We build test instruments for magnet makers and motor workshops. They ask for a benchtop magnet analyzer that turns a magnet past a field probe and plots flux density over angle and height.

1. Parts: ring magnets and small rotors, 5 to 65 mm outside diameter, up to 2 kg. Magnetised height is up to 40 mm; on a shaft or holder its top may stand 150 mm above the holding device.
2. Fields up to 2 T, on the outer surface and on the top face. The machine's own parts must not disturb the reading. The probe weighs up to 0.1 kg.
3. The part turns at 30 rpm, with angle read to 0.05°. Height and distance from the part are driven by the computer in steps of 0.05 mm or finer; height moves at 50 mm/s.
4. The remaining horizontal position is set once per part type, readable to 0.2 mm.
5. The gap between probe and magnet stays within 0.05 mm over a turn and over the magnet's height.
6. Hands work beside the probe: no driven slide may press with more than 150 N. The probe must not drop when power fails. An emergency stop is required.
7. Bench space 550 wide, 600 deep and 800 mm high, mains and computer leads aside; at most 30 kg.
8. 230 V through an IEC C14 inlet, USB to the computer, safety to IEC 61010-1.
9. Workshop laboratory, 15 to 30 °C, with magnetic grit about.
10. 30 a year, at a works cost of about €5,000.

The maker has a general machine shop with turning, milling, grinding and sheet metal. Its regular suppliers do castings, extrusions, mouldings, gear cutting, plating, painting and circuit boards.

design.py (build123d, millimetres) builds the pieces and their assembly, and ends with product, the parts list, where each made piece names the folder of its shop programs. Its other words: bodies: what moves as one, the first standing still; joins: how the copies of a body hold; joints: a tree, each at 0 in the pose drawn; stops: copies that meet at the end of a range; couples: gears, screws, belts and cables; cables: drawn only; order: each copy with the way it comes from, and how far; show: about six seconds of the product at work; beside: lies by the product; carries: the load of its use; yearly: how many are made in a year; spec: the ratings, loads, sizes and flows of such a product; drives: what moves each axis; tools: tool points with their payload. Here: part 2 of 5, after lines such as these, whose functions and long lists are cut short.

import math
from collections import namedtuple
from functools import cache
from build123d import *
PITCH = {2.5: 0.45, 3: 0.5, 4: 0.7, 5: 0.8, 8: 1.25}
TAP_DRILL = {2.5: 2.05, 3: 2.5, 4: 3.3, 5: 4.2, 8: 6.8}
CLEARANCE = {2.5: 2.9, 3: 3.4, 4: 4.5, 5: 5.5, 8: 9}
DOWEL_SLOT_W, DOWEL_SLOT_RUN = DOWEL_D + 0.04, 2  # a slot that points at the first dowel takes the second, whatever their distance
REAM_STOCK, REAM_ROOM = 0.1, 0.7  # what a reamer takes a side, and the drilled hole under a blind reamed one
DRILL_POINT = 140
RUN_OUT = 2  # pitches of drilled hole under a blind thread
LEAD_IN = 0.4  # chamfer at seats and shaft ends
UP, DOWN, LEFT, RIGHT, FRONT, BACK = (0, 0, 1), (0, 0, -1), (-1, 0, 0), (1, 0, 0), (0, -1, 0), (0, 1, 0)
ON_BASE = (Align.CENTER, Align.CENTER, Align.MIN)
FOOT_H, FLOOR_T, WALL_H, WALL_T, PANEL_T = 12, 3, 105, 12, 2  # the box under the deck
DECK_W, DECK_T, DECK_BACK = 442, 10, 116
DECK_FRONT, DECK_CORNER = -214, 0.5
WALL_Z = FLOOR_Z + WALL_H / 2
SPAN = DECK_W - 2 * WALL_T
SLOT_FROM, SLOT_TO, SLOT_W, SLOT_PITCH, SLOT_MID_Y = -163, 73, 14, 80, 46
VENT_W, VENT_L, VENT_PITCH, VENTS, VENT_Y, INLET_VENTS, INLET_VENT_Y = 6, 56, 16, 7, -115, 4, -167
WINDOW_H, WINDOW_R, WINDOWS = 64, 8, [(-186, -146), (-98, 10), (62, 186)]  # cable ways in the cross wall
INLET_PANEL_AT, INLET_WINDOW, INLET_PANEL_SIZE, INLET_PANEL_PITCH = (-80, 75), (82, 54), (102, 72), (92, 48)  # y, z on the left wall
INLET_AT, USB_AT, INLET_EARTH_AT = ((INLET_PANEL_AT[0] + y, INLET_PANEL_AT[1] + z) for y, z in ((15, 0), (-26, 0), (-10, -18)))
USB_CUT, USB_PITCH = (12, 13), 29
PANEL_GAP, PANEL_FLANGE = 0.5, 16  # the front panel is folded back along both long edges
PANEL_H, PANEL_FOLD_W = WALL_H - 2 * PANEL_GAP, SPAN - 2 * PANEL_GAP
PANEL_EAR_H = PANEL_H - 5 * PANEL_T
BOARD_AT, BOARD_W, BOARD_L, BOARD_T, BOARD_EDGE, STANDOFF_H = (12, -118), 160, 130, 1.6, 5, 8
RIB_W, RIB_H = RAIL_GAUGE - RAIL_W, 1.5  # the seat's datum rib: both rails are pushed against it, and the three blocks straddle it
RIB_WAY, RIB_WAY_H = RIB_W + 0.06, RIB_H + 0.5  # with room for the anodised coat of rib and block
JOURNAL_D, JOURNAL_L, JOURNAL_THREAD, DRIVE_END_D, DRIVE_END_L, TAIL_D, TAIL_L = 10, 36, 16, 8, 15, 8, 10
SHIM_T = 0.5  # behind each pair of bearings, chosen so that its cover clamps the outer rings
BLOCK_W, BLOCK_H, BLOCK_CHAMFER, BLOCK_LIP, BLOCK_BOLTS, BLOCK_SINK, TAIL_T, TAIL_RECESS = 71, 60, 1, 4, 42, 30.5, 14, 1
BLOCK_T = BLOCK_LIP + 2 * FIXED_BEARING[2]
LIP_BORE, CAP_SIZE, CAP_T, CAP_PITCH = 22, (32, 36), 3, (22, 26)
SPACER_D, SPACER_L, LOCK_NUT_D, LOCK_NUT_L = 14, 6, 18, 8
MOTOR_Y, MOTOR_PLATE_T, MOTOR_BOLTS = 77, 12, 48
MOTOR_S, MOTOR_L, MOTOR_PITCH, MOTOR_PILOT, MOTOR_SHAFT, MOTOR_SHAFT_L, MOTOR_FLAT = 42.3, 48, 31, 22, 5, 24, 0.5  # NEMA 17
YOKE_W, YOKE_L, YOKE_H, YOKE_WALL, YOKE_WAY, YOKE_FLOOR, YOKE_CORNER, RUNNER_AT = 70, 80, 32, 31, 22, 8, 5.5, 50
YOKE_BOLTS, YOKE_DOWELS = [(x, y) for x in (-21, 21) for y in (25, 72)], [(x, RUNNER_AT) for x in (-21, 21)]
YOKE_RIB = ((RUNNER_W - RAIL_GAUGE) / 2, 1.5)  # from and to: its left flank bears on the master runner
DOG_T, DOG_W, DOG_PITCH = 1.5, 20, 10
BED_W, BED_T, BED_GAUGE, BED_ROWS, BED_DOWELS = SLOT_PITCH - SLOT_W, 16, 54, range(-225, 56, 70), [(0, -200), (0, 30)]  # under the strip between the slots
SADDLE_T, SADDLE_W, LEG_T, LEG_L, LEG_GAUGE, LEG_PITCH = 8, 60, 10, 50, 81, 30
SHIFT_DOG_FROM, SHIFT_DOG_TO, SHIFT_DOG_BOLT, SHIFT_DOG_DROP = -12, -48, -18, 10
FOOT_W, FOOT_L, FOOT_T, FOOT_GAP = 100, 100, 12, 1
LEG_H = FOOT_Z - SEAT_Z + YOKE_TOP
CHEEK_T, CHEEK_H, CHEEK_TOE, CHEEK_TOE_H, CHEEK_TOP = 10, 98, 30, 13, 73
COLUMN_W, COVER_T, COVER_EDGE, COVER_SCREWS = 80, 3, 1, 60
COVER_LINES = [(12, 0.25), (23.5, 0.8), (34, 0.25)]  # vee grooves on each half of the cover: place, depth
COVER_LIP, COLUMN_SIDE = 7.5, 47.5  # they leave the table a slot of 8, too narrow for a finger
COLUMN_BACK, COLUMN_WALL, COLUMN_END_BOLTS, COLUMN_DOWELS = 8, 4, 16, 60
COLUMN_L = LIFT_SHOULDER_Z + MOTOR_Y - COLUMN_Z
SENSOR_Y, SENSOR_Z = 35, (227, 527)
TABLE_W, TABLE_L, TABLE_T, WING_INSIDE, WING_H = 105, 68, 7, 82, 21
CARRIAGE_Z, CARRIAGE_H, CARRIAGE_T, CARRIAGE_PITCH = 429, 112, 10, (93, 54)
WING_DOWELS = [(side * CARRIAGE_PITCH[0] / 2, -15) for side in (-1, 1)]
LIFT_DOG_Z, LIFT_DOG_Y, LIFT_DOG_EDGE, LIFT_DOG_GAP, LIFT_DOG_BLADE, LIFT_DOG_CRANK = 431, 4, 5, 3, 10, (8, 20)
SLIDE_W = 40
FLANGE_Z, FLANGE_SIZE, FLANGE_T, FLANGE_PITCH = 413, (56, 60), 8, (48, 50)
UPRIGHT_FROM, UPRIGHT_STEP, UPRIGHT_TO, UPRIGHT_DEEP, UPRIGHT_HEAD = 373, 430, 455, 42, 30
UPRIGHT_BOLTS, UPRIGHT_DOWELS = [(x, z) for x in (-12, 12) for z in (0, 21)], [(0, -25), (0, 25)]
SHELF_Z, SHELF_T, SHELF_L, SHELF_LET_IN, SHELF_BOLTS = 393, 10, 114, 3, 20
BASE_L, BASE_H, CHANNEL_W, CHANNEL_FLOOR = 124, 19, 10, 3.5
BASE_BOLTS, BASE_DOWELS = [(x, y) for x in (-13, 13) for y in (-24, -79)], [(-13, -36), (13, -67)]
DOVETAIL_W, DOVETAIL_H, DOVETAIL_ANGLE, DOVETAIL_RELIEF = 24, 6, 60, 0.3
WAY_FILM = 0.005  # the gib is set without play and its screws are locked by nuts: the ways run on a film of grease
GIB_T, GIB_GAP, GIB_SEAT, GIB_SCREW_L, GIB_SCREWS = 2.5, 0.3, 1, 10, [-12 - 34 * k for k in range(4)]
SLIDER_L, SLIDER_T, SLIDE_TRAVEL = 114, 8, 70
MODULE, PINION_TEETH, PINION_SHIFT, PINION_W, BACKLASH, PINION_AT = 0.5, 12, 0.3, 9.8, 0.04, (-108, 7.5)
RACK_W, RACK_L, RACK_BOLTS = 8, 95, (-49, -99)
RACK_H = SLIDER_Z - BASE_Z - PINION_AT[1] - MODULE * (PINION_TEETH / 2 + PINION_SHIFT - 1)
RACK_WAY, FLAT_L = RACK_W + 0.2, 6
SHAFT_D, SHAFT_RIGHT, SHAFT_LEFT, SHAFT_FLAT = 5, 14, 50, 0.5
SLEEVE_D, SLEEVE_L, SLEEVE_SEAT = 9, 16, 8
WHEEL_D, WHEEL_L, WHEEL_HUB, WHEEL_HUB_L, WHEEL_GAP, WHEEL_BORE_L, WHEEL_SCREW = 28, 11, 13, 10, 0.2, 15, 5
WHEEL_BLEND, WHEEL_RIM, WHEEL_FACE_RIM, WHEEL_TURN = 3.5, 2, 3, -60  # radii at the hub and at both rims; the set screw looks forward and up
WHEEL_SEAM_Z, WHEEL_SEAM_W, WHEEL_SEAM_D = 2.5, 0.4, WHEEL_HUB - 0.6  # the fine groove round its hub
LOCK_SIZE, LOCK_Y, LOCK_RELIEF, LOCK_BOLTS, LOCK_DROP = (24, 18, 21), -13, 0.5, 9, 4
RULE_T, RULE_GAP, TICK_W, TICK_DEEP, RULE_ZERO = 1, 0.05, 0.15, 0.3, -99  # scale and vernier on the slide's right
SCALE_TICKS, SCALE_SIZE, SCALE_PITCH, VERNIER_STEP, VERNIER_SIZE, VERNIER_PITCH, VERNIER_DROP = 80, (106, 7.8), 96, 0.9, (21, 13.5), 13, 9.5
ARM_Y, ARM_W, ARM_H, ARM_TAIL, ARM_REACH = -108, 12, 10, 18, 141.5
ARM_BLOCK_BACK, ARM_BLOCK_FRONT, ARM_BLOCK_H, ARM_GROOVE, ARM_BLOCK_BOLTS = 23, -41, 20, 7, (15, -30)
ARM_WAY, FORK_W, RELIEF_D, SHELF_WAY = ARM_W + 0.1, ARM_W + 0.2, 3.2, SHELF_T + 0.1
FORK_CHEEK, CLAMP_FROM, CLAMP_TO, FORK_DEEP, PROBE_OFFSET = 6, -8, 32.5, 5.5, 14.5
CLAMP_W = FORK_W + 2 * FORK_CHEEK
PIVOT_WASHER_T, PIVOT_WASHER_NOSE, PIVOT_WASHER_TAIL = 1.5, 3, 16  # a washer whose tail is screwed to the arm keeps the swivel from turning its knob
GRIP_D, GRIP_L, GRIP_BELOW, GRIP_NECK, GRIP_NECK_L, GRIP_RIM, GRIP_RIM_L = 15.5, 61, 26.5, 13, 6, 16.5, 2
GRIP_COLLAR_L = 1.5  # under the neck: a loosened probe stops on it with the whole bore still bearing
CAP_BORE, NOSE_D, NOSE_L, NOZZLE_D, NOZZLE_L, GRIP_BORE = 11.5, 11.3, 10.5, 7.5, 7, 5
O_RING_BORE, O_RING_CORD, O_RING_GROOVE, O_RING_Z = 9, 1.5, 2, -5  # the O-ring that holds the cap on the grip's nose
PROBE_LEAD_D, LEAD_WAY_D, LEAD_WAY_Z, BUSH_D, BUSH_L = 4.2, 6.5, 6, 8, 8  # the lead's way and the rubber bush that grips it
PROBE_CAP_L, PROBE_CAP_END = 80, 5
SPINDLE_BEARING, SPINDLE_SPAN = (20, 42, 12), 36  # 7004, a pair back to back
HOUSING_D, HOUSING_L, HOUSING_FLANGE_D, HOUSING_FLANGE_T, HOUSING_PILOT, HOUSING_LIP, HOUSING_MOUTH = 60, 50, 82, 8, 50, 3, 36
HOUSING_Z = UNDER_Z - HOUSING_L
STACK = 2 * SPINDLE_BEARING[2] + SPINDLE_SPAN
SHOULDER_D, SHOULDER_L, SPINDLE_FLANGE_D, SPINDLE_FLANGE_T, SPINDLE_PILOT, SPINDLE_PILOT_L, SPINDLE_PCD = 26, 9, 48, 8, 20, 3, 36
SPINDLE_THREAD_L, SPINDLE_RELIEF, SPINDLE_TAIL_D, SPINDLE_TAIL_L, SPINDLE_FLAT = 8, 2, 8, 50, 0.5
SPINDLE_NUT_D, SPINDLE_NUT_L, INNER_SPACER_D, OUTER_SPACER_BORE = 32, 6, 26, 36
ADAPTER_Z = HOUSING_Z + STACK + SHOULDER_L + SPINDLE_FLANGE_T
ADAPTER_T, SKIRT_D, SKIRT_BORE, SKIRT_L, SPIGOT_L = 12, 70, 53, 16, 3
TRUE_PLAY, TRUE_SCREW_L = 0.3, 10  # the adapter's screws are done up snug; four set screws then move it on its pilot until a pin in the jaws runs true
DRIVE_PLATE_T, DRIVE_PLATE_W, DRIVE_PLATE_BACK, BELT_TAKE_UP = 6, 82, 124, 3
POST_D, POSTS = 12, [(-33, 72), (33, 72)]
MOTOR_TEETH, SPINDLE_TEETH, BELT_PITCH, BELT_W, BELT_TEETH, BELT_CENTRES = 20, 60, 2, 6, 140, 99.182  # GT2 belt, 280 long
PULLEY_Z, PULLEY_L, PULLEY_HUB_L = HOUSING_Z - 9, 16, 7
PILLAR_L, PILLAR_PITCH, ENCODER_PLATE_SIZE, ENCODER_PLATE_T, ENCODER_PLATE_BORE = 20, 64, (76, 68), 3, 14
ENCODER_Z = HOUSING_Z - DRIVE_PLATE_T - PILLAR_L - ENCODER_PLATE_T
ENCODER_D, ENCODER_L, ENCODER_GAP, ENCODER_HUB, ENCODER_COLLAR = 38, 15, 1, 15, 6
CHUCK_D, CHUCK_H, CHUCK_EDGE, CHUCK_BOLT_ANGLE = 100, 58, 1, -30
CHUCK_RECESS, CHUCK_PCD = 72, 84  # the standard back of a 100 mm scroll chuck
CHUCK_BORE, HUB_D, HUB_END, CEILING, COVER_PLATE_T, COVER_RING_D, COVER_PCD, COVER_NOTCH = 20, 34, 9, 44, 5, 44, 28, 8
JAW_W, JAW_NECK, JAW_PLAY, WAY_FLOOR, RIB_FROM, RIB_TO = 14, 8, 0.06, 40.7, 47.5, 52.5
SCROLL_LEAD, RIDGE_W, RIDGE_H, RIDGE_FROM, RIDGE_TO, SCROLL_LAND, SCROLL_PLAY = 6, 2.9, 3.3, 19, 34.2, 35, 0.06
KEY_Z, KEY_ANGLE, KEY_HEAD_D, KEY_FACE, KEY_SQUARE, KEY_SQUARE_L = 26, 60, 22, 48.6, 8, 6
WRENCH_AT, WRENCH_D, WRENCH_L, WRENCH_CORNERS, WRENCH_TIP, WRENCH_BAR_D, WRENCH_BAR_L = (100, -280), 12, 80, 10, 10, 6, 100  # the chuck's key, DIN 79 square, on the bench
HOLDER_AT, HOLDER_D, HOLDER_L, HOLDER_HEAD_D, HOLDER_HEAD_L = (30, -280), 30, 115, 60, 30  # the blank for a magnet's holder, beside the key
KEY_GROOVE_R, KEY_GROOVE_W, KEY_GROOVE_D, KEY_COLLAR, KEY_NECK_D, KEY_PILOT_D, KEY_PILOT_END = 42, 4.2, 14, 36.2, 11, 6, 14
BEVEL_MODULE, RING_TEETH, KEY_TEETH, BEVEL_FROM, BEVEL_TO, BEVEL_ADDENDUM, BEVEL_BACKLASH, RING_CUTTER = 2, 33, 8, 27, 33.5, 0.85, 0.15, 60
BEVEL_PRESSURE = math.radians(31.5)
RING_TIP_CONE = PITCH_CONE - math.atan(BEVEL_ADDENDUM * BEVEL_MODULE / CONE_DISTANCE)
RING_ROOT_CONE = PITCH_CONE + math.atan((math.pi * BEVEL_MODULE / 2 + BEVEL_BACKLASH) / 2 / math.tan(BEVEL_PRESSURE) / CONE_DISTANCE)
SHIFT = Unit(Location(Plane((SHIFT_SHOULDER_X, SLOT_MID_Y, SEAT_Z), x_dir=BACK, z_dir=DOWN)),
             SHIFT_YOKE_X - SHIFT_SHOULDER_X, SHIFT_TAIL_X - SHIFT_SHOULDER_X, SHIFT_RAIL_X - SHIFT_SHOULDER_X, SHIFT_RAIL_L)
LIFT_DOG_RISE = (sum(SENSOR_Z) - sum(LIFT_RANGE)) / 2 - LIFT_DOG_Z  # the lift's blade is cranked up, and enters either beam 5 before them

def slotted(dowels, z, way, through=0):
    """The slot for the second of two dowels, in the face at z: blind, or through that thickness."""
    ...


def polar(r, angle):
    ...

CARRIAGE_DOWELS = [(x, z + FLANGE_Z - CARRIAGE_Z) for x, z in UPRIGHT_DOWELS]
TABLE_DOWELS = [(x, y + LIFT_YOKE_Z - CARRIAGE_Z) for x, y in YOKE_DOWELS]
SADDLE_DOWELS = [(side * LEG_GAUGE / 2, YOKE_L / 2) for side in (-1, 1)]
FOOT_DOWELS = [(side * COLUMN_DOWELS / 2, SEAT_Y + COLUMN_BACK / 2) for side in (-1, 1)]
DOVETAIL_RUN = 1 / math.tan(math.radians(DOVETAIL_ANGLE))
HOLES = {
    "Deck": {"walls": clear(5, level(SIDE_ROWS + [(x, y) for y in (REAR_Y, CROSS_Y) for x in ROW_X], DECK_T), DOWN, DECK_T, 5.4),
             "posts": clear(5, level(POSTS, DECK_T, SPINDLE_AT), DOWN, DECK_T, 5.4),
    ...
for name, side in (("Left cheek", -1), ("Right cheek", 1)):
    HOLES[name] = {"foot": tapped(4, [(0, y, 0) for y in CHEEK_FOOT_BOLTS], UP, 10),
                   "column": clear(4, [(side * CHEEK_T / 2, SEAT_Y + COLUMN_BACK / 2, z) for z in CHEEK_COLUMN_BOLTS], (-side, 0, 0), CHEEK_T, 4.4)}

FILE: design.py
DOWEL_SLOTS = {"Bed": [slotted(BED_DOWELS, -BED_T, UP)],
               "Saddle": [slotted(dowels, SADDLE_T, DOWN, SADDLE_T) for dowels in (YOKE_DOWELS, SADDLE_DOWELS)],
               "Column foot": [slotted(FOOT_DOWELS, FOOT_T, DOWN)],
               "Table": [slotted(TABLE_DOWELS, 0, UP, TABLE_T)],
               "Carriage plate": [slotted(WING_DOWELS, 0, UP), slotted(CARRIAGE_DOWELS, CARRIAGE_T, DOWN)],
               "Bracket flange": [slotted(UPRIGHT_DOWELS, FLANGE_T, DOWN, FLANGE_T)],
               "Shelf": [slotted(BASE_DOWELS, SHELF_T, DOWN)]}


def holes_of(piece):
    return [hole for group in HOLES[piece].values() for hole in group]


def point_length(d):
    return d / 2 / math.tan(math.radians(DRILL_POINT / 2))


def pilot_of(hole):
    """Diameter and depth of what is drilled for a blind thread or reamed hole."""
    if hole.kind == "tap":
        return TAP_DRILL[hole.d], hole.depth + RUN_OUT * PITCH[hole.d]
    return hole.d - 2 * REAM_STOCK, hole.depth + REAM_ROOM


def drill(holes):
    """Cuts the holes into the part that is being built."""
    for hole in holes:
        with Locations(Plane(hole.at, z_dir=hole.way)):
            Cylinder(hole.d / 2, hole.depth, align=ON_BASE, mode=Mode.SUBTRACT)
            if hole.sink:
                Cylinder(hole.sink_d / 2, hole.sink, align=ON_BASE, mode=Mode.SUBTRACT)
            if hole.kind == "bore":
                Cone(hole.d / 2 + LEAD_IN, hole.d / 2, LEAD_IN, align=ON_BASE, mode=Mode.SUBTRACT)
            if hole.kind in ("tap", "ream") and not hole.through:
                core, deep = pilot_of(hole)
                Cylinder(core / 2, deep, align=ON_BASE, mode=Mode.SUBTRACT)
                with Locations((0, 0, deep)):
                    Cone(core / 2, 0, point_length(core), align=ON_BASE, mode=Mode.SUBTRACT)


def cut_slots(slots):
    """Cuts the dowels' slots into the part that is being built."""
    for slot in slots:
        with BuildSketch(Plane(slot.at, x_dir=slot.along, z_dir=slot.way)) as sketch:
            SlotCenterToCenter(DOWEL_SLOT_RUN, DOWEL_SLOT_W)
        extrude(sketch.sketch, amount=slot.depth, dir=slot.way, mode=Mode.SUBTRACT)


def outline(points, plane=Plane.XY):
    with BuildSketch(plane) as sketch:
        with BuildLine():
            Polyline(*points, close=True)
        make_face()
    return sketch.sketch


def turned(profile):
    """Adds the profile, a list of (radius, z), turned about z."""
    revolve(outline(profile, Plane.XZ), Axis.Z)


def bush(bore, d, length, edge=LEAD_IN):
    """The profile of a ring with broken edges."""
    a, b = bore / 2, d / 2
    return [(a + edge, 0), (b - edge, 0), (b, edge), (b, length - edge), (b - edge, length), (a + edge, length), (a, length - edge), (a, edge)]


def mirrored(half):
    return half + [(-x, y) for x, y in reversed(half)]


# ================================================================ base
def make_deck():
    with BuildPart() as deck:
        with BuildSketch():
            with Locations((0, (DECK_BACK + DECK_FRONT) / 2)):
                RectangleRounded(DECK_W, DECK_BACK - DECK_FRONT, DECK_CORNER)
            with Locations(*[((SLOT_FROM + SLOT_TO) / 2, SLOT_MID_Y + side * SLOT_PITCH / 2) for side in (-1, 1)]):
                SlotOverall(SLOT_TO - SLOT_FROM, SLOT_W, mode=Mode.SUBTRACT)
        extrude(amount=DECK_T)
        drill(holes_of("Deck"))
    return deck.part


def side_plate(vent_y, vents, holes):
    with BuildPart() as wall:
        with BuildSketch(Plane.YZ):
            with Locations(((DECK_BACK + DECK_FRONT + PANEL_T) / 2, 0)):
                Rectangle(DECK_BACK - DECK_FRONT - PANEL_T, WALL_H)
            with Locations((vent_y, 0)), GridLocations(VENT_PITCH, 0, vents, 1):
                SlotOverall(VENT_L, VENT_W, rotation=90, mode=Mode.SUBTRACT)
        extrude(amount=WALL_T / 2, both=True)
        drill(holes)
    return wall.part


def make_side_wall():
    return side_plate(VENT_Y, VENTS, holes_of("Side wall"))


def make_inlet_wall():  # the left side; its vents lie well away from the mains terminals
    with BuildPart() as wall:
        add(side_plate(INLET_VENT_Y, INLET_VENTS, holes_of("Inlet wall")))
        with BuildSketch(Plane.YZ):
            with Locations((INLET_PANEL_AT[0], INLET_PANEL_AT[1] - WALL_Z)):
                RectangleRounded(*INLET_WINDOW, WINDOW_R)
        extrude(amount=WALL_T / 2, both=True, mode=Mode.SUBTRACT)
    return wall.part


def make_rear_wall():
    with BuildPart() as wall:
        Box(SPAN, WALL_T, WALL_H)
        drill(holes_of("Rear wall"))
    return wall.part


def make_cross_wall():
    with BuildPart() as wall:
        with BuildSketch(Plane.XZ):
            Rectangle(SPAN, WALL_H)
            for start, end in WINDOWS:
                with Locations(((start + end) / 2, 0)):
                    RectangleRounded(end - start, WINDOW_H, WINDOW_R, mode=Mode.SUBTRACT)
        extrude(amount=WALL_T / 2, both=True)
        drill(holes_of("Cross wall"))
    return wall.part


def make_floor():
    with BuildPart() as floor:
        with BuildSketch():
            with Locations((0, (DECK_BACK + DECK_FRONT) / 2)):
                RectangleRounded(DECK_W, DECK_BACK - DECK_FRONT, 1)
            with Locations(*[(BOARD_AT[0] + side * BOARD_W / 4, BOARD_AT[1]) for side in (-1, 1)]), GridLocations(0, VENT_PITCH, 1, VENTS):
                SlotOverall(VENT_L, VENT_W, mode=Mode.SUBTRACT)  # air for the drivers and the supply
        extrude(amount=FLOOR_T)
        drill(holes_of("Floor"))
    return floor.part


def make_front_panel():
    with BuildPart() as panel:
        with BuildSketch(Plane.YZ):
            with Locations((WALL_Z, PANEL_T - PANEL_FLANGE)):
                RectangleRounded(PANEL_H, 2 * PANEL_FLANGE, 2 * PANEL_T)
                RectangleRounded(PANEL_H - 2 * PANEL_T, 2 * (PANEL_FLANGE - PANEL_T), PANEL_T, mode=Mode.SUBTRACT)
                Rectangle(PANEL_H, PANEL_FLANGE, align=(Align.CENTER, Align.MAX), mode=Mode.SUBTRACT)
        extrude(amount=PANEL_FOLD_W / 2, both=True)
        with BuildSketch():  # the ears that lie on the side walls
            with Locations((0, WALL_Z)):
                RectangleRounded(DECK_W, PANEL_EAR_H, 1)
        extrude(amount=PANEL_T)
        drill(holes_of("Front panel"))
    return panel.part


def make_inlet_panel():
    with BuildPart() as panel:
        with BuildSketch():
            with Locations(INLET_PANEL_AT):
                RectangleRounded(*INLET_PANEL_SIZE, 3)
            with Locations(INLET_AT):
                RectangleRounded(INLET_CUT_W, INLET_CUT_H, 1, mode=Mode.SUBTRACT)  # IEC C14 inlet with switch and fuse
            with Locations(USB_AT):
                RectangleRounded(*USB_CUT, 1, mode=Mode.SUBTRACT)  # USB type B
        extrude(amount=PANEL_T)
        drill(holes_of("Inlet panel"))
    return panel.part


def make_control_board():
    with BuildPart() as board:
        Box(BOARD_W, BOARD_L, BOARD_T, align=ON_BASE)
        drill(holes_of("Control board"))
    return board.part


# ================================================================ screw unit of shift and lift
def make_bed():  # screwed under the deck's strip, it carries the shift and keeps the column from swaying
    with BuildPart() as bed:
        with BuildSketch(Plane.XZ.offset(-MOTOR_Y)):
            Rectangle(BED_W, BED_T, align=(Align.CENTER, Align.MAX))
            Rectangle(RIB_W, RIB_H, align=(Align.CENTER, Align.MIN))
        extrude(amount=MOTOR_Y - SHIFT.tail + TAIL_T)
        drill(holes_of("Bed"))
        cut_slots(DOWEL_SLOTS["Bed"])
    return bed.part


def end_block(start, thickness, holes):
    with BuildPart() as block:
        with BuildSketch(Plane.XZ.offset(-start)) as section:
            Rectangle(BLOCK_W, BLOCK_H, align=(Align.CENTER, Align.MIN))
            chamfer(section.vertices(), BLOCK_CHAMFER)
            Rectangle(RIB_WAY, RIB_WAY_H, align=(Align.CENTER, Align.MIN), mode=Mode.SUBTRACT)
        extrude(amount=-thickness)
        drill(holes)
    return block.part


def make_bearing_block():
    return end_block(-BLOCK_LIP, BLOCK_T, holes_of("Bearing block"))


def make_tail_block():
    return end_block(-TAIL_T, TAIL_T, holes_of("Tail block"))


def make_motor_plate():  # NEMA 17 face
    return end_block(-MOTOR_PLATE_T, MOTOR_PLATE_T, holes_of("Motor plate"))


def make_bearing_cap():
    with BuildPart() as cap:
        with BuildSketch():
            RectangleRounded(*CAP_SIZE, 4)
        extrude(amount=CAP_T)
        drill(holes_of("Bearing cap"))
    return cap.part


SCREW_SPACER = bush(JOURNAL_D + 0.1, SPACER_D, SPACER_L, 0.3)


def make_screw_spacer():
    with BuildPart() as spacer:
        turned(SCREW_SPACER)
    return spacer.part


def make_yoke():
    with BuildPart() as yoke:
        Box(YOKE_W, YOKE_L, YOKE_H, align=(Align.CENTER, Align.MIN, Align.MIN))
        with Locations((YOKE_RIB[0], 0, 0)):
            Box(YOKE_RIB[1] - YOKE_RIB[0], YOKE_L, RIB_H, align=(Align.MIN, Align.MIN, Align.MAX))
        with BuildSketch(Plane.XY.offset(YOKE_FLOOR)):  # the screw's way, behind the nut
            with Locations((0, YOKE_WALL)):
                RectangleRounded(YOKE_WAY, YOKE_L, YOKE_CORNER, align=(Align.CENTER, Align.MIN))
        extrude(amount=YOKE_H, mode=Mode.SUBTRACT)
        drill(holes_of("Yoke"))
    return yoke.part


def make_saddle():
    with BuildPart() as saddle:
        with BuildSketch() as plan:
            with Locations((0, YOKE_L / 2)):
                Rectangle(SADDLE_W, YOKE_L)
                Rectangle(LEG_GAUGE + LEG_T, LEG_L)
            fillet([v for v in plan.vertices() if abs(v.X) < LEG_GAUGE / 2], 5.5)
        extrude(amount=SADDLE_T)
        drill(holes_of("Saddle"))
        cut_slots(DOWEL_SLOTS["Saddle"])
    return saddle.part


def make_leg():
    with BuildPart() as leg:
        Box(LEG_L, LEG_T, LEG_H, align=ON_BASE)
        drill(holes_of("Leg"))
    return leg.part


def make_shift_dog():
    with BuildPart() as dog:
        with BuildSketch():
            with Locations(((SHIFT_DOG_FROM + SHIFT_DOG_TO) / 2, YOKE_L / 2)):
                RectangleRounded(SHIFT_DOG_FROM - SHIFT_DOG_TO, DOG_W, 1)
        extrude(amount=DOG_T)
        drill(holes_of("Shift dog"))
    return dog.part


# ================================================================ column
def make_column_foot():
    with BuildPart() as foot:
        Box(FOOT_W, FOOT_L, FOOT_T, align=(Align.CENTER, Align.MIN, Align.MIN))
        drill(holes_of("Column foot"))
        cut_slots(DOWEL_SLOTS["Column foot"])
    return foot.part


def cheek(holes):
    with BuildPart() as plate:
        with BuildSketch(Plane.YZ) as side:
            Polygon((0, 0), (FOOT_L, 0), (FOOT_L, CHEEK_H), (CHEEK_TOP, CHEEK_H), (CHEEK_TOE, CHEEK_TOE_H), (0, CHEEK_TOE_H), align=None)
            fillet(side.vertices().sort_by_distance((CHEEK_TOE, CHEEK_TOE_H, 0))[0], 7)
        extrude(amount=CHEEK_T / 2, both=True)
        drill(holes)
    return plate.part


def make_left_cheek():
    return cheek(holes_of("Left cheek"))


def make_right_cheek():
    with BuildPart() as plate:
        add(mirror(make_left_cheek(), Plane.YZ, mode=Mode.PRIVATE))
    return plate.part


HALF, INSIDE = COLUMN_W / 2, COLUMN_W / 2 - COLUMN_WALL
COLUMN_SECTION = mirrored([(HALF, COLUMN_BACK), (HALF, -COLUMN_SIDE), (INSIDE, -COLUMN_SIDE), (INSIDE, 0), (RIB_W / 2, 0), (RIB_W / 2, -RIB_H)])
COVER_SECTION = mirrored([point for x, deep in COVER_LINES for point in ((x - deep, 0), (x, deep), (x + deep, 0))]
                         + [(HALF - COVER_EDGE, 0), (HALF, COVER_EDGE), (HALF, COVER_LIP), (HALF - COVER_T, COVER_LIP), (HALF - COVER_T, COVER_T)])


def make_column():
    with BuildPart() as column:
        extrude(outline(COLUMN_SECTION), amount=COLUMN_L, dir=UP)
        drill(holes_of("Column"))
    return column.part


def make_column_cover():
    with BuildPart() as cover:
        extrude(outline(COVER_SECTION), amount=COLUMN_L, dir=UP)
        drill(holes_of("Column cover"))
    return cover.part


def make_table():  # its wings pass round the cover
    with BuildPart() as table:
        Box(TABLE_W, TABLE_L, WING_H, align=ON_BASE)
        with Locations((0, 0, TABLE_T)):
            Box(WING_INSIDE, TABLE_L, WING_H, align=ON_BASE, mode=Mode.SUBTRACT)
        drill(holes_of("Table"))
        cut_slots(DOWEL_SLOTS["Table"])
    return table.part


LIFT_DOG_L = SENSOR_Y - LIFT_DOG_Y + DOG_T / 2  # from its screws to the blade's far face


def lift_dog_plan(end):
    edge = [(-LIFT_DOG_EDGE, 0), (LIFT_DOG_CRANK[0], 0), (LIFT_DOG_CRANK[1], -LIFT_DOG_RISE), (end, -LIFT_DOG_RISE)]
    return [(x, y - DOG_W / 2) for x, y in edge] + [(x, y + DOG_W / 2) for x, y in reversed(edge)]


def make_lift_dog():
    with BuildPart() as dog:
        with BuildSketch(Plane.XZ) as section:
            Polygon((-LIFT_DOG_EDGE, 0), (LIFT_DOG_L - DOG_T, 0), (LIFT_DOG_L - DOG_T, DOG_T - LIFT_DOG_BLADE), (LIFT_DOG_L, DOG_T - LIFT_DOG_BLADE),
                    (LIFT_DOG_L, DOG_T), (-LIFT_DOG_EDGE, DOG_T), align=None)
            fillet(section.vertices().sort_by_distance((LIFT_DOG_L - DOG_T, 0, 0))[0], DOG_T)
            fillet(section.vertices().sort_by_distance((LIFT_DOG_L, DOG_T, 0))[0], 2 * DOG_T)
        extrude(amount=DOG_W, both=True)
        extrude(outline(lift_dog_plan(LIFT_DOG_L + 1)), amount=LIFT_DOG_BLADE, both=True, mode=Mode.INTERSECT)
        drill(holes_of("Lift dog"))
    return dog.part


def make_carriage_plate():
    with BuildPart() as plate:
        Box(TABLE_W, CARRIAGE_H, CARRIAGE_T, align=ON_BASE)
        drill(holes_of("Carriage plate"))
        cut_slots(DOWEL_SLOTS["Carriage plate"])
    return plate.part


# ================================================================ hand slide
def make_bracket_flange():
    with BuildPart() as flange:
        Box(*FLANGE_SIZE, FLANGE_T, align=ON_BASE)
        drill(holes_of("Bracket flange"))
        cut_slots(DOWEL_SLOTS["Bracket flange"])
    return flange.part


def make_bracket_upright():
    low, step, top = (z - FLANGE_Z for z in (UPRIGHT_FROM, UPRIGHT_STEP, UPRIGHT_TO))
    with BuildPart() as upright:
        extrude(outline([(0, low), (0, top), (-UPRIGHT_HEAD, top), (-UPRIGHT_HEAD, step), (-UPRIGHT_DEEP, step), (-UPRIGHT_DEEP, low)], Plane.YZ), amount=SLIDE_W / 2, both=True)
        with Locations((0, -UPRIGHT_DEEP, SHELF_Z + SHELF_T / 2 - FLANGE_Z)):  # the shelf is let in
            Box(SLIDE_W, 2 * SHELF_LET_IN, SHELF_WAY, mode=Mode.SUBTRACT)
        drill(holes_of("Bracket upright"))
    return upright.part


def make_shelf():
    with BuildPart() as shelf:
        with Locations((0, SHELF_LET_IN, 0)):
            Box(SLIDE_W, SHELF_L + SHELF_LET_IN, SHELF_T, align=(Align.CENTER, Align.MAX, Align.MIN))
        drill(holes_of("Shelf"))
        cut_slots(DOWEL_SLOTS["Shelf"])
    return shelf.part


def flank(offset, drop):
    """Half the dovetail's width at drop under the slider, moved outward by offset."""
    return DOVETAIL_W / 2 + offset - (DOVETAIL_H - drop) * DOVETAIL_RUN


WAY_DEPTH = DOVETAIL_H + DOVETAIL_RELIEF
WAY_MOUTH, WAY_FOOT = ((-flank(WAY_FILM, drop), flank(GIB_T + GIB_GAP, drop)) for drop in (WAY_FILM, WAY_DEPTH + WAY_FILM))
DOVETAIL_EDGE = flank(0, DOVETAIL_H - DOVETAIL_RELIEF)  # the slider's sharp edges are taken off


def make_slide_base():
    way = [(x, BASE_H) for x in WAY_MOUTH] + [(x, BASE_H - WAY_DEPTH) for x in reversed(WAY_FOOT)]
    with BuildPart() as base:
        Box(SLIDE_W, BASE_L, BASE_H, align=(Align.CENTER, Align.MAX, Align.MIN))
        extrude(outline(way, Plane.XZ), amount=BASE_L, dir=FRONT, mode=Mode.SUBTRACT)
        with Locations((0, 0, CHANNEL_FLOOR)):  # room for rack and pinion
            Box(CHANNEL_W, BASE_L, BASE_H, align=(Align.CENTER, Align.MAX, Align.MIN), mode=Mode.SUBTRACT)
        drill(holes_of("Slide base"))
    return base.part


GIB_SECTION = [(flank(offset, drop), -drop) for offset, drop in ((WAY_FILM, 0.3), (GIB_T, 0.3), (GIB_T, DOVETAIL_H), (WAY_FILM, DOVETAIL_H))]


def make_gib():
    with BuildPart() as gib:
        extrude(outline(GIB_SECTION, Plane.XZ), amount=BASE_L, dir=FRONT)
        drill(holes_of("Gib"))
    return gib.part


def make_slider():
    section = mirrored([(SLIDE_W / 2, SLIDER_T), (SLIDE_W / 2, 0), (flank(0, 0), 0), (DOVETAIL_EDGE, DOVETAIL_RELIEF - DOVETAIL_H),
                        (DOVETAIL_EDGE, -DOVETAIL_H), (RACK_WAY / 2, -DOVETAIL_H), (RACK_WAY / 2, 0)])
    with BuildPart() as slider:
        extrude(outline(section, Plane.XZ), amount=SLIDER_L, dir=FRONT)
        drill(holes_of("Slider"))
    return slider.part


SCALE_MARKS = [(k - SCALE_TICKS / 2, 4 if k % 10 == 0 else 3 if k % 5 == 0 else 2) for k in range(SCALE_TICKS + 1)]  # x, length
VERNIER_MARKS = [((k - 5) * VERNIER_STEP, 3.5 if k % 5 == 0 else 2.5) for k in range(11)]


def rule(size, marks, holes):
    with BuildPart() as plate:
        with BuildSketch():
            RectangleRounded(*size, 1, align=(Align.CENTER, Align.MIN))
        extrude(amount=RULE_T)
        with BuildSketch(Plane.XY.offset(RULE_T)):
            for x, length in marks:
                with Locations((x, 0)):
                    Rectangle(TICK_W, length, align=(Align.CENTER, Align.MIN))
        extrude(amount=-TICK_DEEP, mode=Mode.SUBTRACT)
        drill(holes)
    return plate.part


def make_scale():
    return rule(SCALE_SIZE, SCALE_MARKS, holes_of("Scale"))


def make_vernier():  # reads 0.1 mm
    return rule(VERNIER_SIZE, VERNIER_MARKS, holes_of("Vernier"))


RACK_PITCH = math.pi * MODULE
RACK_GAPS = [PINION_AT[0] + k * RACK_PITCH for k in range(-3, 54)]  # the pinion's top tooth stands in one of them


def make_rack():
    slope, line = math.tan(math.radians(20)), MODULE - RACK_H
    gap = [(side * ((RACK_PITCH / 2 + BACKLASH) / 2 - rise * slope), line + rise) for side, rise in ((-1, -MODULE), (1, -MODULE), (1, 1.25 * MODULE), (-1, 1.25 * MODULE))]
    with BuildPart() as rack:
        with BuildSketch(Plane.YZ):
            with Locations((-SLIDER_L, 0)):
                Rectangle(RACK_L, RACK_H, align=(Align.MIN, Align.MAX))
            with Locations(*[(y, 0) for y in RACK_GAPS]):
                Polygon(*gap, align=None, mode=Mode.SUBTRACT)
        extrude(amount=RACK_W / 2, both=True)
        drill(holes_of("Rack"))
    return rack.part


def involute(angle):
    return math.tan(angle) - angle


def gear_flank(teeth, module, pressure, thickness, start, tip):
    """Points (radius, degrees from the tooth's middle) of an involute flank; thickness is on the pitch circle."""
    base = module * teeth / 2 * math.cos(pressure)
    radii = [start + (tip - start) * (k / 5) ** 1.5 for k in range(6)]
    return [(r, math.degrees(thickness / module / teeth + involute(pressure) - involute(math.acos(min(base / r, 1))))) for r in radii]


def gear_section(teeth, flank_points, root, round_root=False):
    """All the teeth, the first on +x."""
    step, (start, wide), (tip, narrow) = 360 / teeth, flank_points[0], flank_points[-1]
    with BuildSketch() as section:
        with BuildLine():
            for mid in (k * step for k in range(teeth)):
                for side in (-1, 1):
                    Spline(*[polar(r, mid + side * a) for r, a in flank_points])
                ThreePointArc(polar(tip, mid - narrow), polar(tip, mid), polar(tip, mid + narrow))
                if round_root:
                    ThreePointArc(polar(start, mid + wide), polar(root, mid + step / 2), polar(start, mid + step - wide))
                else:
                    Line(polar(start, mid + wide), polar(root, mid + wide))
                    ThreePointArc(polar(root, mid + wide), polar(root, mid + step / 2), polar(root, mid + step - wide))
                    Line(polar(root, mid + step - wide), polar(start, mid + step - wide))
        make_face()
    return section.sketch


PINION_TIP = MODULE * (PINION_TEETH / 2 + 1 + PINION_SHIFT)
JOURNAL_R = SHAFT_D / 2 - 0.02
WHEEL_Z = SLIDE_W / 2 + SLEEVE_L + WHEEL_GAP
SHAFT_FLAT_FROM = WHEEL_Z + WHEEL_SCREW - 3


def make_pinion_shaft():
    pressure = math.radians(20)
    thickness = MODULE * (math.pi / 2 + 2 * PINION_SHIFT * math.tan(pressure)) - BACKLASH
    points = gear_flank(PINION_TEETH, MODULE, pressure, thickness, MODULE * PINION_TEETH / 2 * math.cos(pressure), PINION_TIP)
    with BuildPart() as shaft:
        turned([(0, -SHAFT_RIGHT), (JOURNAL_R - LEAD_IN, -SHAFT_RIGHT), (JOURNAL_R, LEAD_IN - SHAFT_RIGHT),
                (JOURNAL_R, SHAFT_LEFT - LEAD_IN), (JOURNAL_R - LEAD_IN, SHAFT_LEFT), (0, SHAFT_LEFT)])
        extrude(gear_section(PINION_TEETH, points, PINION_TIP - 2.25 * MODULE), amount=PINION_W / 2, both=True)
        with Locations((SHAFT_D / 2 - SHAFT_FLAT, 0, SHAFT_FLAT_FROM)):  # flat for the knob's screw
            Box(SHAFT_D, SHAFT_D, SHAFT_LEFT, align=(Align.MIN, Align.CENTER, Align.MIN), mode=Mode.SUBTRACT)
    return shaft.part


SEAT_R = SLEEVE_SEAT / 2 - 0.015  # it slides into the base, and a set screw holds it

SLEEVE = [(SHAFT_D / 2, CHANNEL_W / 2), (SEAT_R - LEAD_IN, CHANNEL_W / 2), (SEAT_R, CHANNEL_W / 2 + LEAD_IN), (SEAT_R, SLIDE_W / 2), (SLEEVE_D / 2, SLIDE_W / 2),
          (SLEEVE_D / 2, SLIDE_W / 2 + SLEEVE_L - LEAD_IN), (SLEEVE_D / 2 - LEAD_IN, SLIDE_W / 2 + SLEEVE_L), (SHAFT_D / 2, SLIDE_W / 2 + SLEEVE_L)]


def make_sleeve():
    with BuildPart() as sleeve:
        turned(SLEEVE)
    return sleeve.part


WHEEL_END = WHEEL_HUB_L + WHEEL_L


def drive_knob_section():
    """Radius along x, the axis along y."""
    hub, rim, face = (WHEEL_HUB / 2, WHEEL_HUB_L), (WHEEL_D / 2, WHEEL_HUB_L), (WHEEL_D / 2, WHEEL_END)
    with BuildSketch() as section:
        Polygon((SHAFT_D / 2, 0), (WHEEL_HUB / 2 - 0.5, 0), (WHEEL_HUB / 2, 0.5), hub, rim, face, (0, WHEEL_END),
                (0, WHEEL_BORE_L + point_length(SHAFT_D)), (SHAFT_D / 2, WHEEL_BORE_L), align=None)
        for corner, radius in ((hub, WHEEL_BLEND), (rim, WHEEL_RIM), (face, WHEEL_FACE_RIM)):
            fillet(section.vertices().sort_by_distance((*corner, 0))[0], radius)
    return section.sketch


def make_drive_knob():
    with BuildPart() as knob:
        revolve(Plane.XZ * drive_knob_section(), Axis.Z)
        with BuildSketch(Plane.XY.offset(WHEEL_SEAM_Z)):
            Circle(WHEEL_D / 2)
            Circle(WHEEL_SEAM_D / 2, mode=Mode.SUBTRACT)
        extrude(amount=WHEEL_SEAM_W, mode=Mode.SUBTRACT)
        drill(holes_of("Drive knob"))
    return knob.part


def make_lock_block():
    long, wide, high = LOCK_SIZE
    side = [(0, SLIDER_T), (-long, SLIDER_T), (-long, SLIDER_T - high), (-LOCK_RELIEF, SLIDER_T - high), (-LOCK_RELIEF, LOCK_RELIEF), (0, LOCK_RELIEF)]
    with BuildPart() as block:
        extrude(outline(side, Plane.XZ), amount=wide / 2, both=True)
        drill(holes_of("Lock block"))
    return block.part


# ================================================================ arm and probe
def make_arm_block():
    with BuildPart() as block:
        with BuildSketch() as plan:
            with Locations((0, (ARM_BLOCK_BACK + ARM_BLOCK_FRONT) / 2)):
                Rectangle(SLIDE_W, ARM_BLOCK_BACK - ARM_BLOCK_FRONT)
            chamfer(plan.vertices(), 1)
        extrude(amount=ARM_BLOCK_H)
        with Locations((0, 0, ARM_BLOCK_H)):
            Box(SLIDE_W, ARM_WAY, 2 * ARM_GROOVE, mode=Mode.SUBTRACT)
        drill(holes_of("Arm block"))
    return block.part


def make_arm():
    with BuildPart() as arm:
        with BuildSketch(Plane.XZ):
            with Locations((-ARM_TAIL, 0)):
                Rectangle(ARM_TAIL + ARM_REACH, ARM_H, align=(Align.MIN, Align.CENTER))
            with Locations((ARM_REACH, 0)):
                Circle(ARM_H / 2)
        extrude(amount=ARM_W / 2, both=True)
        drill(holes_of("Arm"))
    return arm.part


def make_pivot_washer():
    with BuildPart() as washer:
        with BuildSketch():
            with Locations(((PIVOT_WASHER_NOSE - PIVOT_WASHER_TAIL) / 2, 0)):
                SlotCenterToCenter(PIVOT_WASHER_NOSE + PIVOT_WASHER_TAIL, ARM_H)
        extrude(amount=PIVOT_WASHER_T)
        drill(holes_of("Pivot washer"))
    return washer.part


def make_probe_clamp():
    with BuildPart() as clamp:
        with BuildSketch():
            with Locations((CLAMP_FROM, 0)):
                RectangleRounded(CLAMP_TO - CLAMP_FROM, CLAMP_W, 2, align=(Align.MIN, Align.CENTER))
            with Locations((FORK_DEEP, 0)):  # the fork round the arm's end
                Rectangle(CLAMP_TO, FORK_W, align=(Align.MAX, Align.CENTER), mode=Mode.SUBTRACT)
            with Locations(*[(FORK_DEEP - 1, side * (ARM_W / 2 - 1)) for side in (-1, 1)]):  # corner reliefs
                Circle(RELIEF_D / 2, mode=Mode.SUBTRACT)
        extrude(amount=ARM_H / 2, both=True)
        drill(holes_of("Probe clamp"))
    return clamp.part


GRIP_END = -NOSE_L - NOZZLE_L
NECK_FROM = GRIP_L - GRIP_RIM_L - GRIP_NECK_L
COLLAR_FROM = NECK_FROM - GRIP_COLLAR_L
O_RING_FROM, O_RING_TO = O_RING_Z - O_RING_GROOVE / 2, O_RING_Z + O_RING_GROOVE / 2
PROBE_GRIP = [(GRIP_BORE / 2, GRIP_END), (NOZZLE_D / 2 - 0.5, GRIP_END), (NOZZLE_D / 2, -NOSE_L), (NOSE_D / 2 - 0.5, -NOSE_L), (NOSE_D / 2, 1 - NOSE_L),
              (NOSE_D / 2, O_RING_FROM), (O_RING_BORE / 2, O_RING_FROM), (O_RING_BORE / 2, O_RING_TO), (NOSE_D / 2, O_RING_TO), (NOSE_D / 2, 0),
              (GRIP_D / 2 - LEAD_IN, 0), (GRIP_D / 2, LEAD_IN), (GRIP_D / 2, COLLAR_FROM), (GRIP_RIM / 2, COLLAR_FROM), (GRIP_RIM / 2, NECK_FROM),
              (GRIP_NECK / 2, NECK_FROM), (GRIP_NECK / 2, GRIP_L - GRIP_RIM_L),
              (GRIP_RIM / 2, GRIP_L - GRIP_RIM_L), (GRIP_RIM / 2, GRIP_L - LEAD_IN), (GRIP_RIM / 2 - LEAD_IN, GRIP_L),
              (BUSH_D / 2, GRIP_L), (BUSH_D / 2, GRIP_L - BUSH_L), (LEAD_WAY_D / 2, GRIP_L - BUSH_L), (LEAD_WAY_D / 2, LEAD_WAY_Z),
              (GRIP_BORE / 2, LEAD_WAY_Z - point_length(LEAD_WAY_D - GRIP_BORE))]
CAP_MOUTH = CAP_BORE + 1  # a lead-in for the O-ring
PROBE_CAP = [(0, -PROBE_CAP_L), (GRIP_D / 2 - 1.5, -PROBE_CAP_L), (GRIP_D / 2, 1.5 - PROBE_CAP_L), (GRIP_D / 2, 0), (CAP_MOUTH / 2, 0), (CAP_BORE / 2, (CAP_BORE - CAP_MOUTH) / 2),
             (CAP_BORE / 2, PROBE_CAP_END - PROBE_CAP_L), (0, PROBE_CAP_END - PROBE_CAP_L - point_length(CAP_BORE))]


def make_probe_grip():
    with BuildPart() as grip:
        turned(PROBE_GRIP)
        drill(holes_of("Probe grip"))
    return grip.part


def make_probe_cap():
    with BuildPart() as cap:
        turned(PROBE_CAP)
    return cap.part


# ================================================================ spindle
SEAT, PILOT_R, HOUSING_TOP = SPINDLE_BEARING[1] / 2, HOUSING_PILOT / 2 - 0.02, STACK + HOUSING_LIP
SPINDLE_HOUSING = [(SEAT + LEAD_IN, 0), (HOUSING_D / 2 - LEAD_IN, 0), (HOUSING_D / 2, LEAD_IN), (HOUSING_D / 2, HOUSING_L - HOUSING_FLANGE_T),
                   (HOUSING_FLANGE_D / 2, HOUSING_L - HOUSING_FLANGE_T), (HOUSING_FLANGE_D / 2, HOUSING_L), (PILOT_R, HOUSING_L), (PILOT_R, HOUSING_TOP - 1),
                   (PILOT_R - 1, HOUSING_TOP), (HOUSING_MOUTH / 2, HOUSING_TOP), (HOUSING_MOUTH / 2, STACK + SHIM_T), (SEAT, STACK + SHIM_T), (SEAT, LEAD_IN)]
JOURNAL, FLANGE_TOP = SPINDLE_BEARING[0] / 2, ADAPTER_Z - HOUSING_Z
TAIL_R, TRUE_R = SPINDLE_TAIL_D / 2 - 0.01, (SPINDLE_PILOT - TRUE_PLAY) / 2
SPINDLE_RELIEF_D, WHEEL_RELIEF_D = SPINDLE_BEARING[0] - 1.6, SPINDLE_BEARING[0] - 0.6  # run-outs for the thread and for the grinding wheel
SPINDLE = [(0, -SPINDLE_TAIL_L), (SPINDLE_TAIL_D / 2 - LEAD_IN, -SPINDLE_TAIL_L), (TAIL_R, LEAD_IN - SPINDLE_TAIL_L), (TAIL_R, -SPINDLE_THREAD_L),
           (JOURNAL - 0.8, -SPINDLE_THREAD_L), (JOURNAL, 0.8 - SPINDLE_THREAD_L), (JOURNAL, 0), (SPINDLE_RELIEF_D / 2, 0), (SPINDLE_RELIEF_D / 2, SPINDLE_RELIEF),
           (JOURNAL, SPINDLE_RELIEF), (JOURNAL, STACK - SPINDLE_RELIEF), (WHEEL_RELIEF_D / 2, STACK - SPINDLE_RELIEF), (WHEEL_RELIEF_D / 2, STACK),
           (SHOULDER_D / 2, STACK), (SHOULDER_D / 2, STACK + SHOULDER_L), (SPINDLE_FLANGE_D / 2, STACK + SHOULDER_L),
           (SPINDLE_FLANGE_D / 2, FLANGE_TOP), (TRUE_R, FLANGE_TOP), (TRUE_R, FLANGE_TOP + SPINDLE_PILOT_L - LEAD_IN),
           (TRUE_R - LEAD_IN, FLANGE_TOP + SPINDLE_PILOT_L), (0, FLANGE_TOP + SPINDLE_PILOT_L)]
SPINDLE_FLATS = [PULLEY_Z - PULLEY_HUB_L / 2 - HOUSING_Z - 0.5, ENCODER_Z - ENCODER_L - ENCODER_COLLAR / 2 - HOUSING_Z]  # under the set screws
INNER_SPACER = bush(SPINDLE_BEARING[0] + 0.1, INNER_SPACER_D, SPINDLE_SPAN)  # the two are ground together, equal within 0.002, so the bearings keep their own preload
OUTER_SPACER = bush(OUTER_SPACER_BORE, SPINDLE_BEARING[1] - 0.1, SPINDLE_SPAN)
SPIGOT_R, ADAPTER_TOP = CHUCK_RECESS / 2 - 0.02, ADAPTER_T + SPIGOT_L
CHUCK_ADAPTER = [(SKIRT_BORE / 2, -SKIRT_L), (SKIRT_D / 2 - LEAD_IN, -SKIRT_L), (SKIRT_D / 2, LEAD_IN - SKIRT_L), (SKIRT_D / 2, 0), (CHUCK_D / 2 - LEAD_IN, 0), (CHUCK_D / 2, LEAD_IN),
                 (CHUCK_D / 2, ADAPTER_T - LEAD_IN), (CHUCK_D / 2 - LEAD_IN, ADAPTER_T), (SPIGOT_R, ADAPTER_T), (SPIGOT_R, ADAPTER_TOP - LEAD_IN), (SPIGOT_R - LEAD_IN, ADAPTER_TOP),
                 (SPINDLE_PILOT / 2, ADAPTER_TOP), (SPINDLE_PILOT / 2, LEAD_IN), (SPINDLE_PILOT / 2 + LEAD_IN, 0), (SKIRT_BORE / 2, 0)]
POST = [(0, 0), (POST_D / 2 - LEAD_IN, 0), (POST_D / 2, LEAD_IN), (POST_D / 2, HOUSING_L - LEAD_IN), (POST_D / 2 - LEAD_IN, HOUSING_L), (0, HOUSING_L)]


def make_spindle_housing():
    with BuildPart() as housing:
        turned(SPINDLE_HOUSING)
        drill(holes_of("Spindle housing"))
    return housing.part


def make_spindle():  # M20 x 1 under the lower bearing
    with BuildPart() as spindle:
        turned(SPINDLE)
        with Locations(*[(SPINDLE_TAIL_D / 2 - SPINDLE_FLAT, 0, z) for z in SPINDLE_FLATS]):
            Box(SPINDLE_TAIL_D, SPINDLE_TAIL_D, FLAT_L, align=(Align.MIN, Align.CENTER, Align.CENTER), mode=Mode.SUBTRACT)
        drill(holes_of("Spindle"))
    return spindle.part


def make_inner_spacer():
    with BuildPart() as spacer:
        turned(INNER_SPACER)
    return spacer.part


def make_outer_spacer():
    with BuildPart() as spacer:
        turned(OUTER_SPACER)
    return spacer.part


def make_chuck_adapter():  # its skirt keeps magnet dust from the bearings
    with BuildPart() as adapter:
        turned(CHUCK_ADAPTER)
        drill(holes_of("Chuck adapter"))
    return adapter.part


def make_drive_plate():  # clamps the outer rings and carries the motor, in slots that tension the belt
    with BuildPart() as plate:
        with BuildSketch() as plan:
            Circle(DRIVE_PLATE_W / 2)
            Rectangle(DRIVE_PLATE_W, DRIVE_PLATE_BACK, align=(Align.CENTER, Align.MIN))
            fillet(plan.vertices().group_by(Axis.Y)[-1], 10)
            with Locations((0, BELT_CENTRES)):
                SlotCenterToCenter(BELT_TAKE_UP, MOTOR_PILOT + 0.4, rotation=90, mode=Mode.SUBTRACT)
                with GridLocations(MOTOR_PITCH, MOTOR_PITCH, 2, 2):
                    SlotCenterToCenter(BELT_TAKE_UP, CLEARANCE[3], rotation=90, mode=Mode.SUBTRACT)
        extrude(amount=DRIVE_PLATE_T)
        drill(holes_of("Drive plate"))
    return plate.part


def make_post():
    with BuildPart() as post:
        turned(POST)
        drill(holes_of("Post"))
    return post.part


def make_encoder_plate():
    with BuildPart() as plate:
        with BuildSketch():
            RectangleRounded(*ENCODER_PLATE_SIZE, 10)
        extrude(amount=ENCODER_PLATE_T)
        drill(holes_of("Encoder plate"))
    return plate.part


# ================================================================ chuck
CHUCK_BLANK = [(CHUCK_RECESS / 2 + LEAD_IN, 0), (CHUCK_D / 2 - CHUCK_EDGE, 0), (CHUCK_D / 2, CHUCK_EDGE), (CHUCK_D / 2, CHUCK_H - CHUCK_EDGE), (CHUCK_D / 2 - CHUCK_EDGE, CHUCK_H),
               (CHUCK_BORE / 2, CHUCK_H), (CHUCK_BORE / 2, HUB_END), (CHUCK_RECESS / 2, HUB_END), (CHUCK_RECESS / 2, LEAD_IN)]
WAY_W, WAY_NECK = JAW_W + JAW_PLAY, JAW_NECK + 0.4
JAW_WAY = mirrored([(WAY_W / 2, CHUCK_H), (WAY_W / 2, RIB_TO), (WAY_NECK / 2, RIB_TO), (WAY_NECK / 2, RIB_FROM), (WAY_W / 2, RIB_FROM), (WAY_W / 2, WAY_FLOOR)])


def make_chuck_body():
    with BuildPart() as body:
        turned(CHUCK_BLANK)
        with BuildSketch(Plane.XY.offset(HUB_END)):  # the scroll's room, round the hub
            Circle(CHUCK_RECESS / 2)
            Circle(HUB_D / 2, mode=Mode.SUBTRACT)
        extrude(amount=CEILING - HUB_END, mode=Mode.SUBTRACT)
        for k in range(3):
            extrude(outline(JAW_WAY, Plane.YZ.rotated((0, 0, 120 * k))), amount=CHUCK_D, dir=(*polar(1, 120 * k), 0), mode=Mode.SUBTRACT)
        drill(holes_of("Chuck body"))
    return body.part


SCROLL_R, SCROLL_BORE, SCROLL_TOP = CHUCK_RECESS / 2 - 0.15, HUB_D / 2 + SCROLL_PLAY / 2, CEILING - SCROLL_PLAY
RING_FROM = BEVEL_FROM - 0.5
SCROLL_BLANK = [(SCROLL_BORE + LEAD_IN, SCROLL_LAND), (RING_FROM, SCROLL_LAND), (RING_FROM, KEY_Z + RING_FROM * math.tan(RING_TIP_CONE)),
                (SCROLL_R, KEY_Z + SCROLL_R * math.tan(RING_TIP_CONE)), (SCROLL_R, SCROLL_TOP), (SCROLL_BORE, SCROLL_TOP), (SCROLL_BORE, SCROLL_LAND + LEAD_IN)]
RING_GAPS = [KEY_ANGLE + 360 * k / RING_TEETH for k in range(RING_TEETH)]


def spiral(offset):
    """Points along the scroll's ridge, offset outward from its middle line."""
    sweep = (RIDGE_TO - RIDGE_FROM) / SCROLL_LEAD * 360
    return [polar(RIDGE_FROM + offset + SCROLL_LEAD * a / 360, a) for a in (sweep * k / 96 for k in range(97))]


def make_scroll():
    inner, outer = spiral(-RIDGE_W / 2), spiral(RIDGE_W / 2)
    half = math.asin(math.sin(math.radians(RING_CUTTER / 2)) / math.cos(RING_ROOT_CONE))
    with BuildPart() as scroll:
        turned(SCROLL_BLANK)
        with BuildSketch(Plane.XY.offset(SCROLL_TOP - RIDGE_H)):
            Circle(CHUCK_RECESS / 2)
        extrude(amount=RIDGE_H, mode=Mode.SUBTRACT)
        with BuildSketch(Plane.XY.offset(SCROLL_TOP - RIDGE_H)):
            with BuildLine():
                for start in range(0, 96, 16):
                    Spline(*inner[start:start + 17])
                    Spline(*outer[start:start + 17])
                SagittaArc(outer[0], inner[0], RIDGE_W / 2 - 0.01)
                SagittaArc(inner[-1], outer[-1], RIDGE_W / 2 - 0.01)
            make_face()
        extrude(amount=RIDGE_H, dir=UP)
        for angle in RING_GAPS:  # bevel teeth: each gap is a vee along the root cone
            root = Vector(*polar(math.cos(RING_ROOT_CONE), angle), math.sin(RING_ROOT_CONE))
            across = Plane(Vector(0, 0, KEY_Z) + root * RING_FROM, x_dir=(*polar(1, angle + 90), 0), z_dir=root)
            extrude(outline([(0, 0), (-5 * math.tan(half), -5), (5 * math.tan(half), -5)], across), amount=CHUCK_RECESS / 2 - RING_FROM + 4, dir=root, mode=Mode.SUBTRACT)
    return scroll.part


def key_tip(z):
    return 2 * z / RING_TEETH * (KEY_TEETH / 2 + BEVEL_ADDENDUM - 0.05)


def key_section(z):
    """The bevel pinion's teeth at z from the apex."""
    module = 2 * z / RING_TEETH
    points = gear_flank(KEY_TEETH, module, BEVEL_PRESSURE, module * (math.pi - BEVEL_BACKLASH) / 2, module * KEY_TEETH / 2 * math.cos(BEVEL_PRESSURE), key_tip(z))
    start, wide = points[0]
    gap = math.radians(180 / KEY_TEETH - wide)
    return Pos(0, 0, z) * gear_section(KEY_TEETH, points, start * (math.cos(gap) - 0.98 * math.sin(gap)), round_root=True)


KEY_HEAD_R, KEY_PILOT_R = KEY_HEAD_D / 2 - 0.03, KEY_PILOT_D / 2 - 0.03
KEY_PILOT = [(0, KEY_PILOT_END), (KEY_PILOT_R - LEAD_IN, KEY_PILOT_END), (KEY_PILOT_R, KEY_PILOT_END + LEAD_IN), (KEY_PILOT_R, BEVEL_FROM)]
KEY_HEAD = [(KEY_NECK_D / 2, BEVEL_TO), (KEY_NECK_D / 2, KEY_COLLAR), (KEY_HEAD_R, KEY_COLLAR), (KEY_HEAD_R, KEY_GROOVE_R - KEY_GROOVE_W / 2),
            (KEY_GROOVE_D / 2, KEY_GROOVE_R - KEY_GROOVE_W / 2), (KEY_GROOVE_D / 2, KEY_GROOVE_R + KEY_GROOVE_W / 2), (KEY_HEAD_R, KEY_GROOVE_R + KEY_GROOVE_W / 2),
            (KEY_HEAD_R, KEY_FACE - CHUCK_EDGE), (KEY_HEAD_R - CHUCK_EDGE, KEY_FACE), (0, KEY_FACE)]


def make_chuck_pinion():
    with BuildPart() as pinion:
        turned(KEY_PILOT + [(0, BEVEL_FROM)])
        loft([key_section(BEVEL_FROM), key_section(BEVEL_TO)], ruled=True)
        turned([(0, BEVEL_TO)] + KEY_HEAD)
        with BuildSketch(Plane.XY.offset(KEY_FACE)):  # square for the chuck key, DIN 79, with a lead-in
            Rectangle(KEY_SQUARE + 0.1, KEY_SQUARE + 0.1)
        extrude(amount=-KEY_SQUARE_L, mode=Mode.SUBTRACT)
        chamfer(pinion.faces().sort_by(Axis.Z)[-1].inner_wires()[0].edges(), LEAD_IN)
    return pinion.part


def make_chuck_key():
    with BuildPart() as key:
        with BuildSketch():
            Rectangle(KEY_SQUARE, KEY_SQUARE)
            Circle(WRENCH_CORNERS / 2, mode=Mode.INTERSECT)
        extrude(amount=WRENCH_TIP)
        turned([(0, WRENCH_TIP), (WRENCH_D / 2 - 1, WRENCH_TIP), (WRENCH_D / 2, WRENCH_TIP + 1), (WRENCH_D / 2, WRENCH_L - 1), (WRENCH_D / 2 - 1, WRENCH_L), (0, WRENCH_L)])
        with Locations((0, 0, WRENCH_L - WRENCH_BAR_D - 2)):
            Cylinder(WRENCH_BAR_D / 2, WRENCH_BAR_L, rotation=(90, 0, 0))
    return key.part


def make_holder_blank():  # drawn head down, as it stands on the bench; the head is turned to fit the magnet
    stem, head, top = HOLDER_D / 2, HOLDER_HEAD_D / 2, HOLDER_HEAD_L + HOLDER_L
    with BuildPart() as blank:
        turned([(0, 0), (head - LEAD_IN, 0), (head, LEAD_IN), (head, HOLDER_HEAD_L - LEAD_IN), (head - LEAD_IN, HOLDER_HEAD_L),
                (stem, HOLDER_HEAD_L), (stem, top - LEAD_IN), (stem - LEAD_IN, top), (0, top)])
    return blank.part


COVER_Z = HUB_END - COVER_PLATE_T
COVER_TOP = SCROLL_LAND - SCROLL_PLAY - COVER_Z
CHUCK_COVER = [(CHUCK_BORE / 2, 0), (CHUCK_RECESS / 2 - 0.5, 0), (CHUCK_RECESS / 2 - 0.1, LEAD_IN), (CHUCK_RECESS / 2 - 0.1, COVER_PLATE_T), (COVER_RING_D / 2, COVER_PLATE_T),
               (COVER_RING_D / 2, COVER_TOP), (HUB_D / 2 + 0.15, COVER_TOP), (HUB_D / 2 + 0.15, COVER_PLATE_T), (CHUCK_BORE / 2, COVER_PLATE_T)]


def make_chuck_cover():  # its three segments hold the scroll up
    with BuildPart() as cover:
        turned(CHUCK_COVER)
        with Locations((0, 0, KEY_Z - COVER_Z - COVER_NOTCH / 2)), PolarLocations(0, 3, KEY_ANGLE):
            Box(CHUCK_D, COVER_NOTCH, CHUCK_H, align=(Align.MIN, Align.CENTER, Align.MIN), mode=Mode.SUBTRACT)
        drill(holes_of("Chuck cover"))
    return cover.part
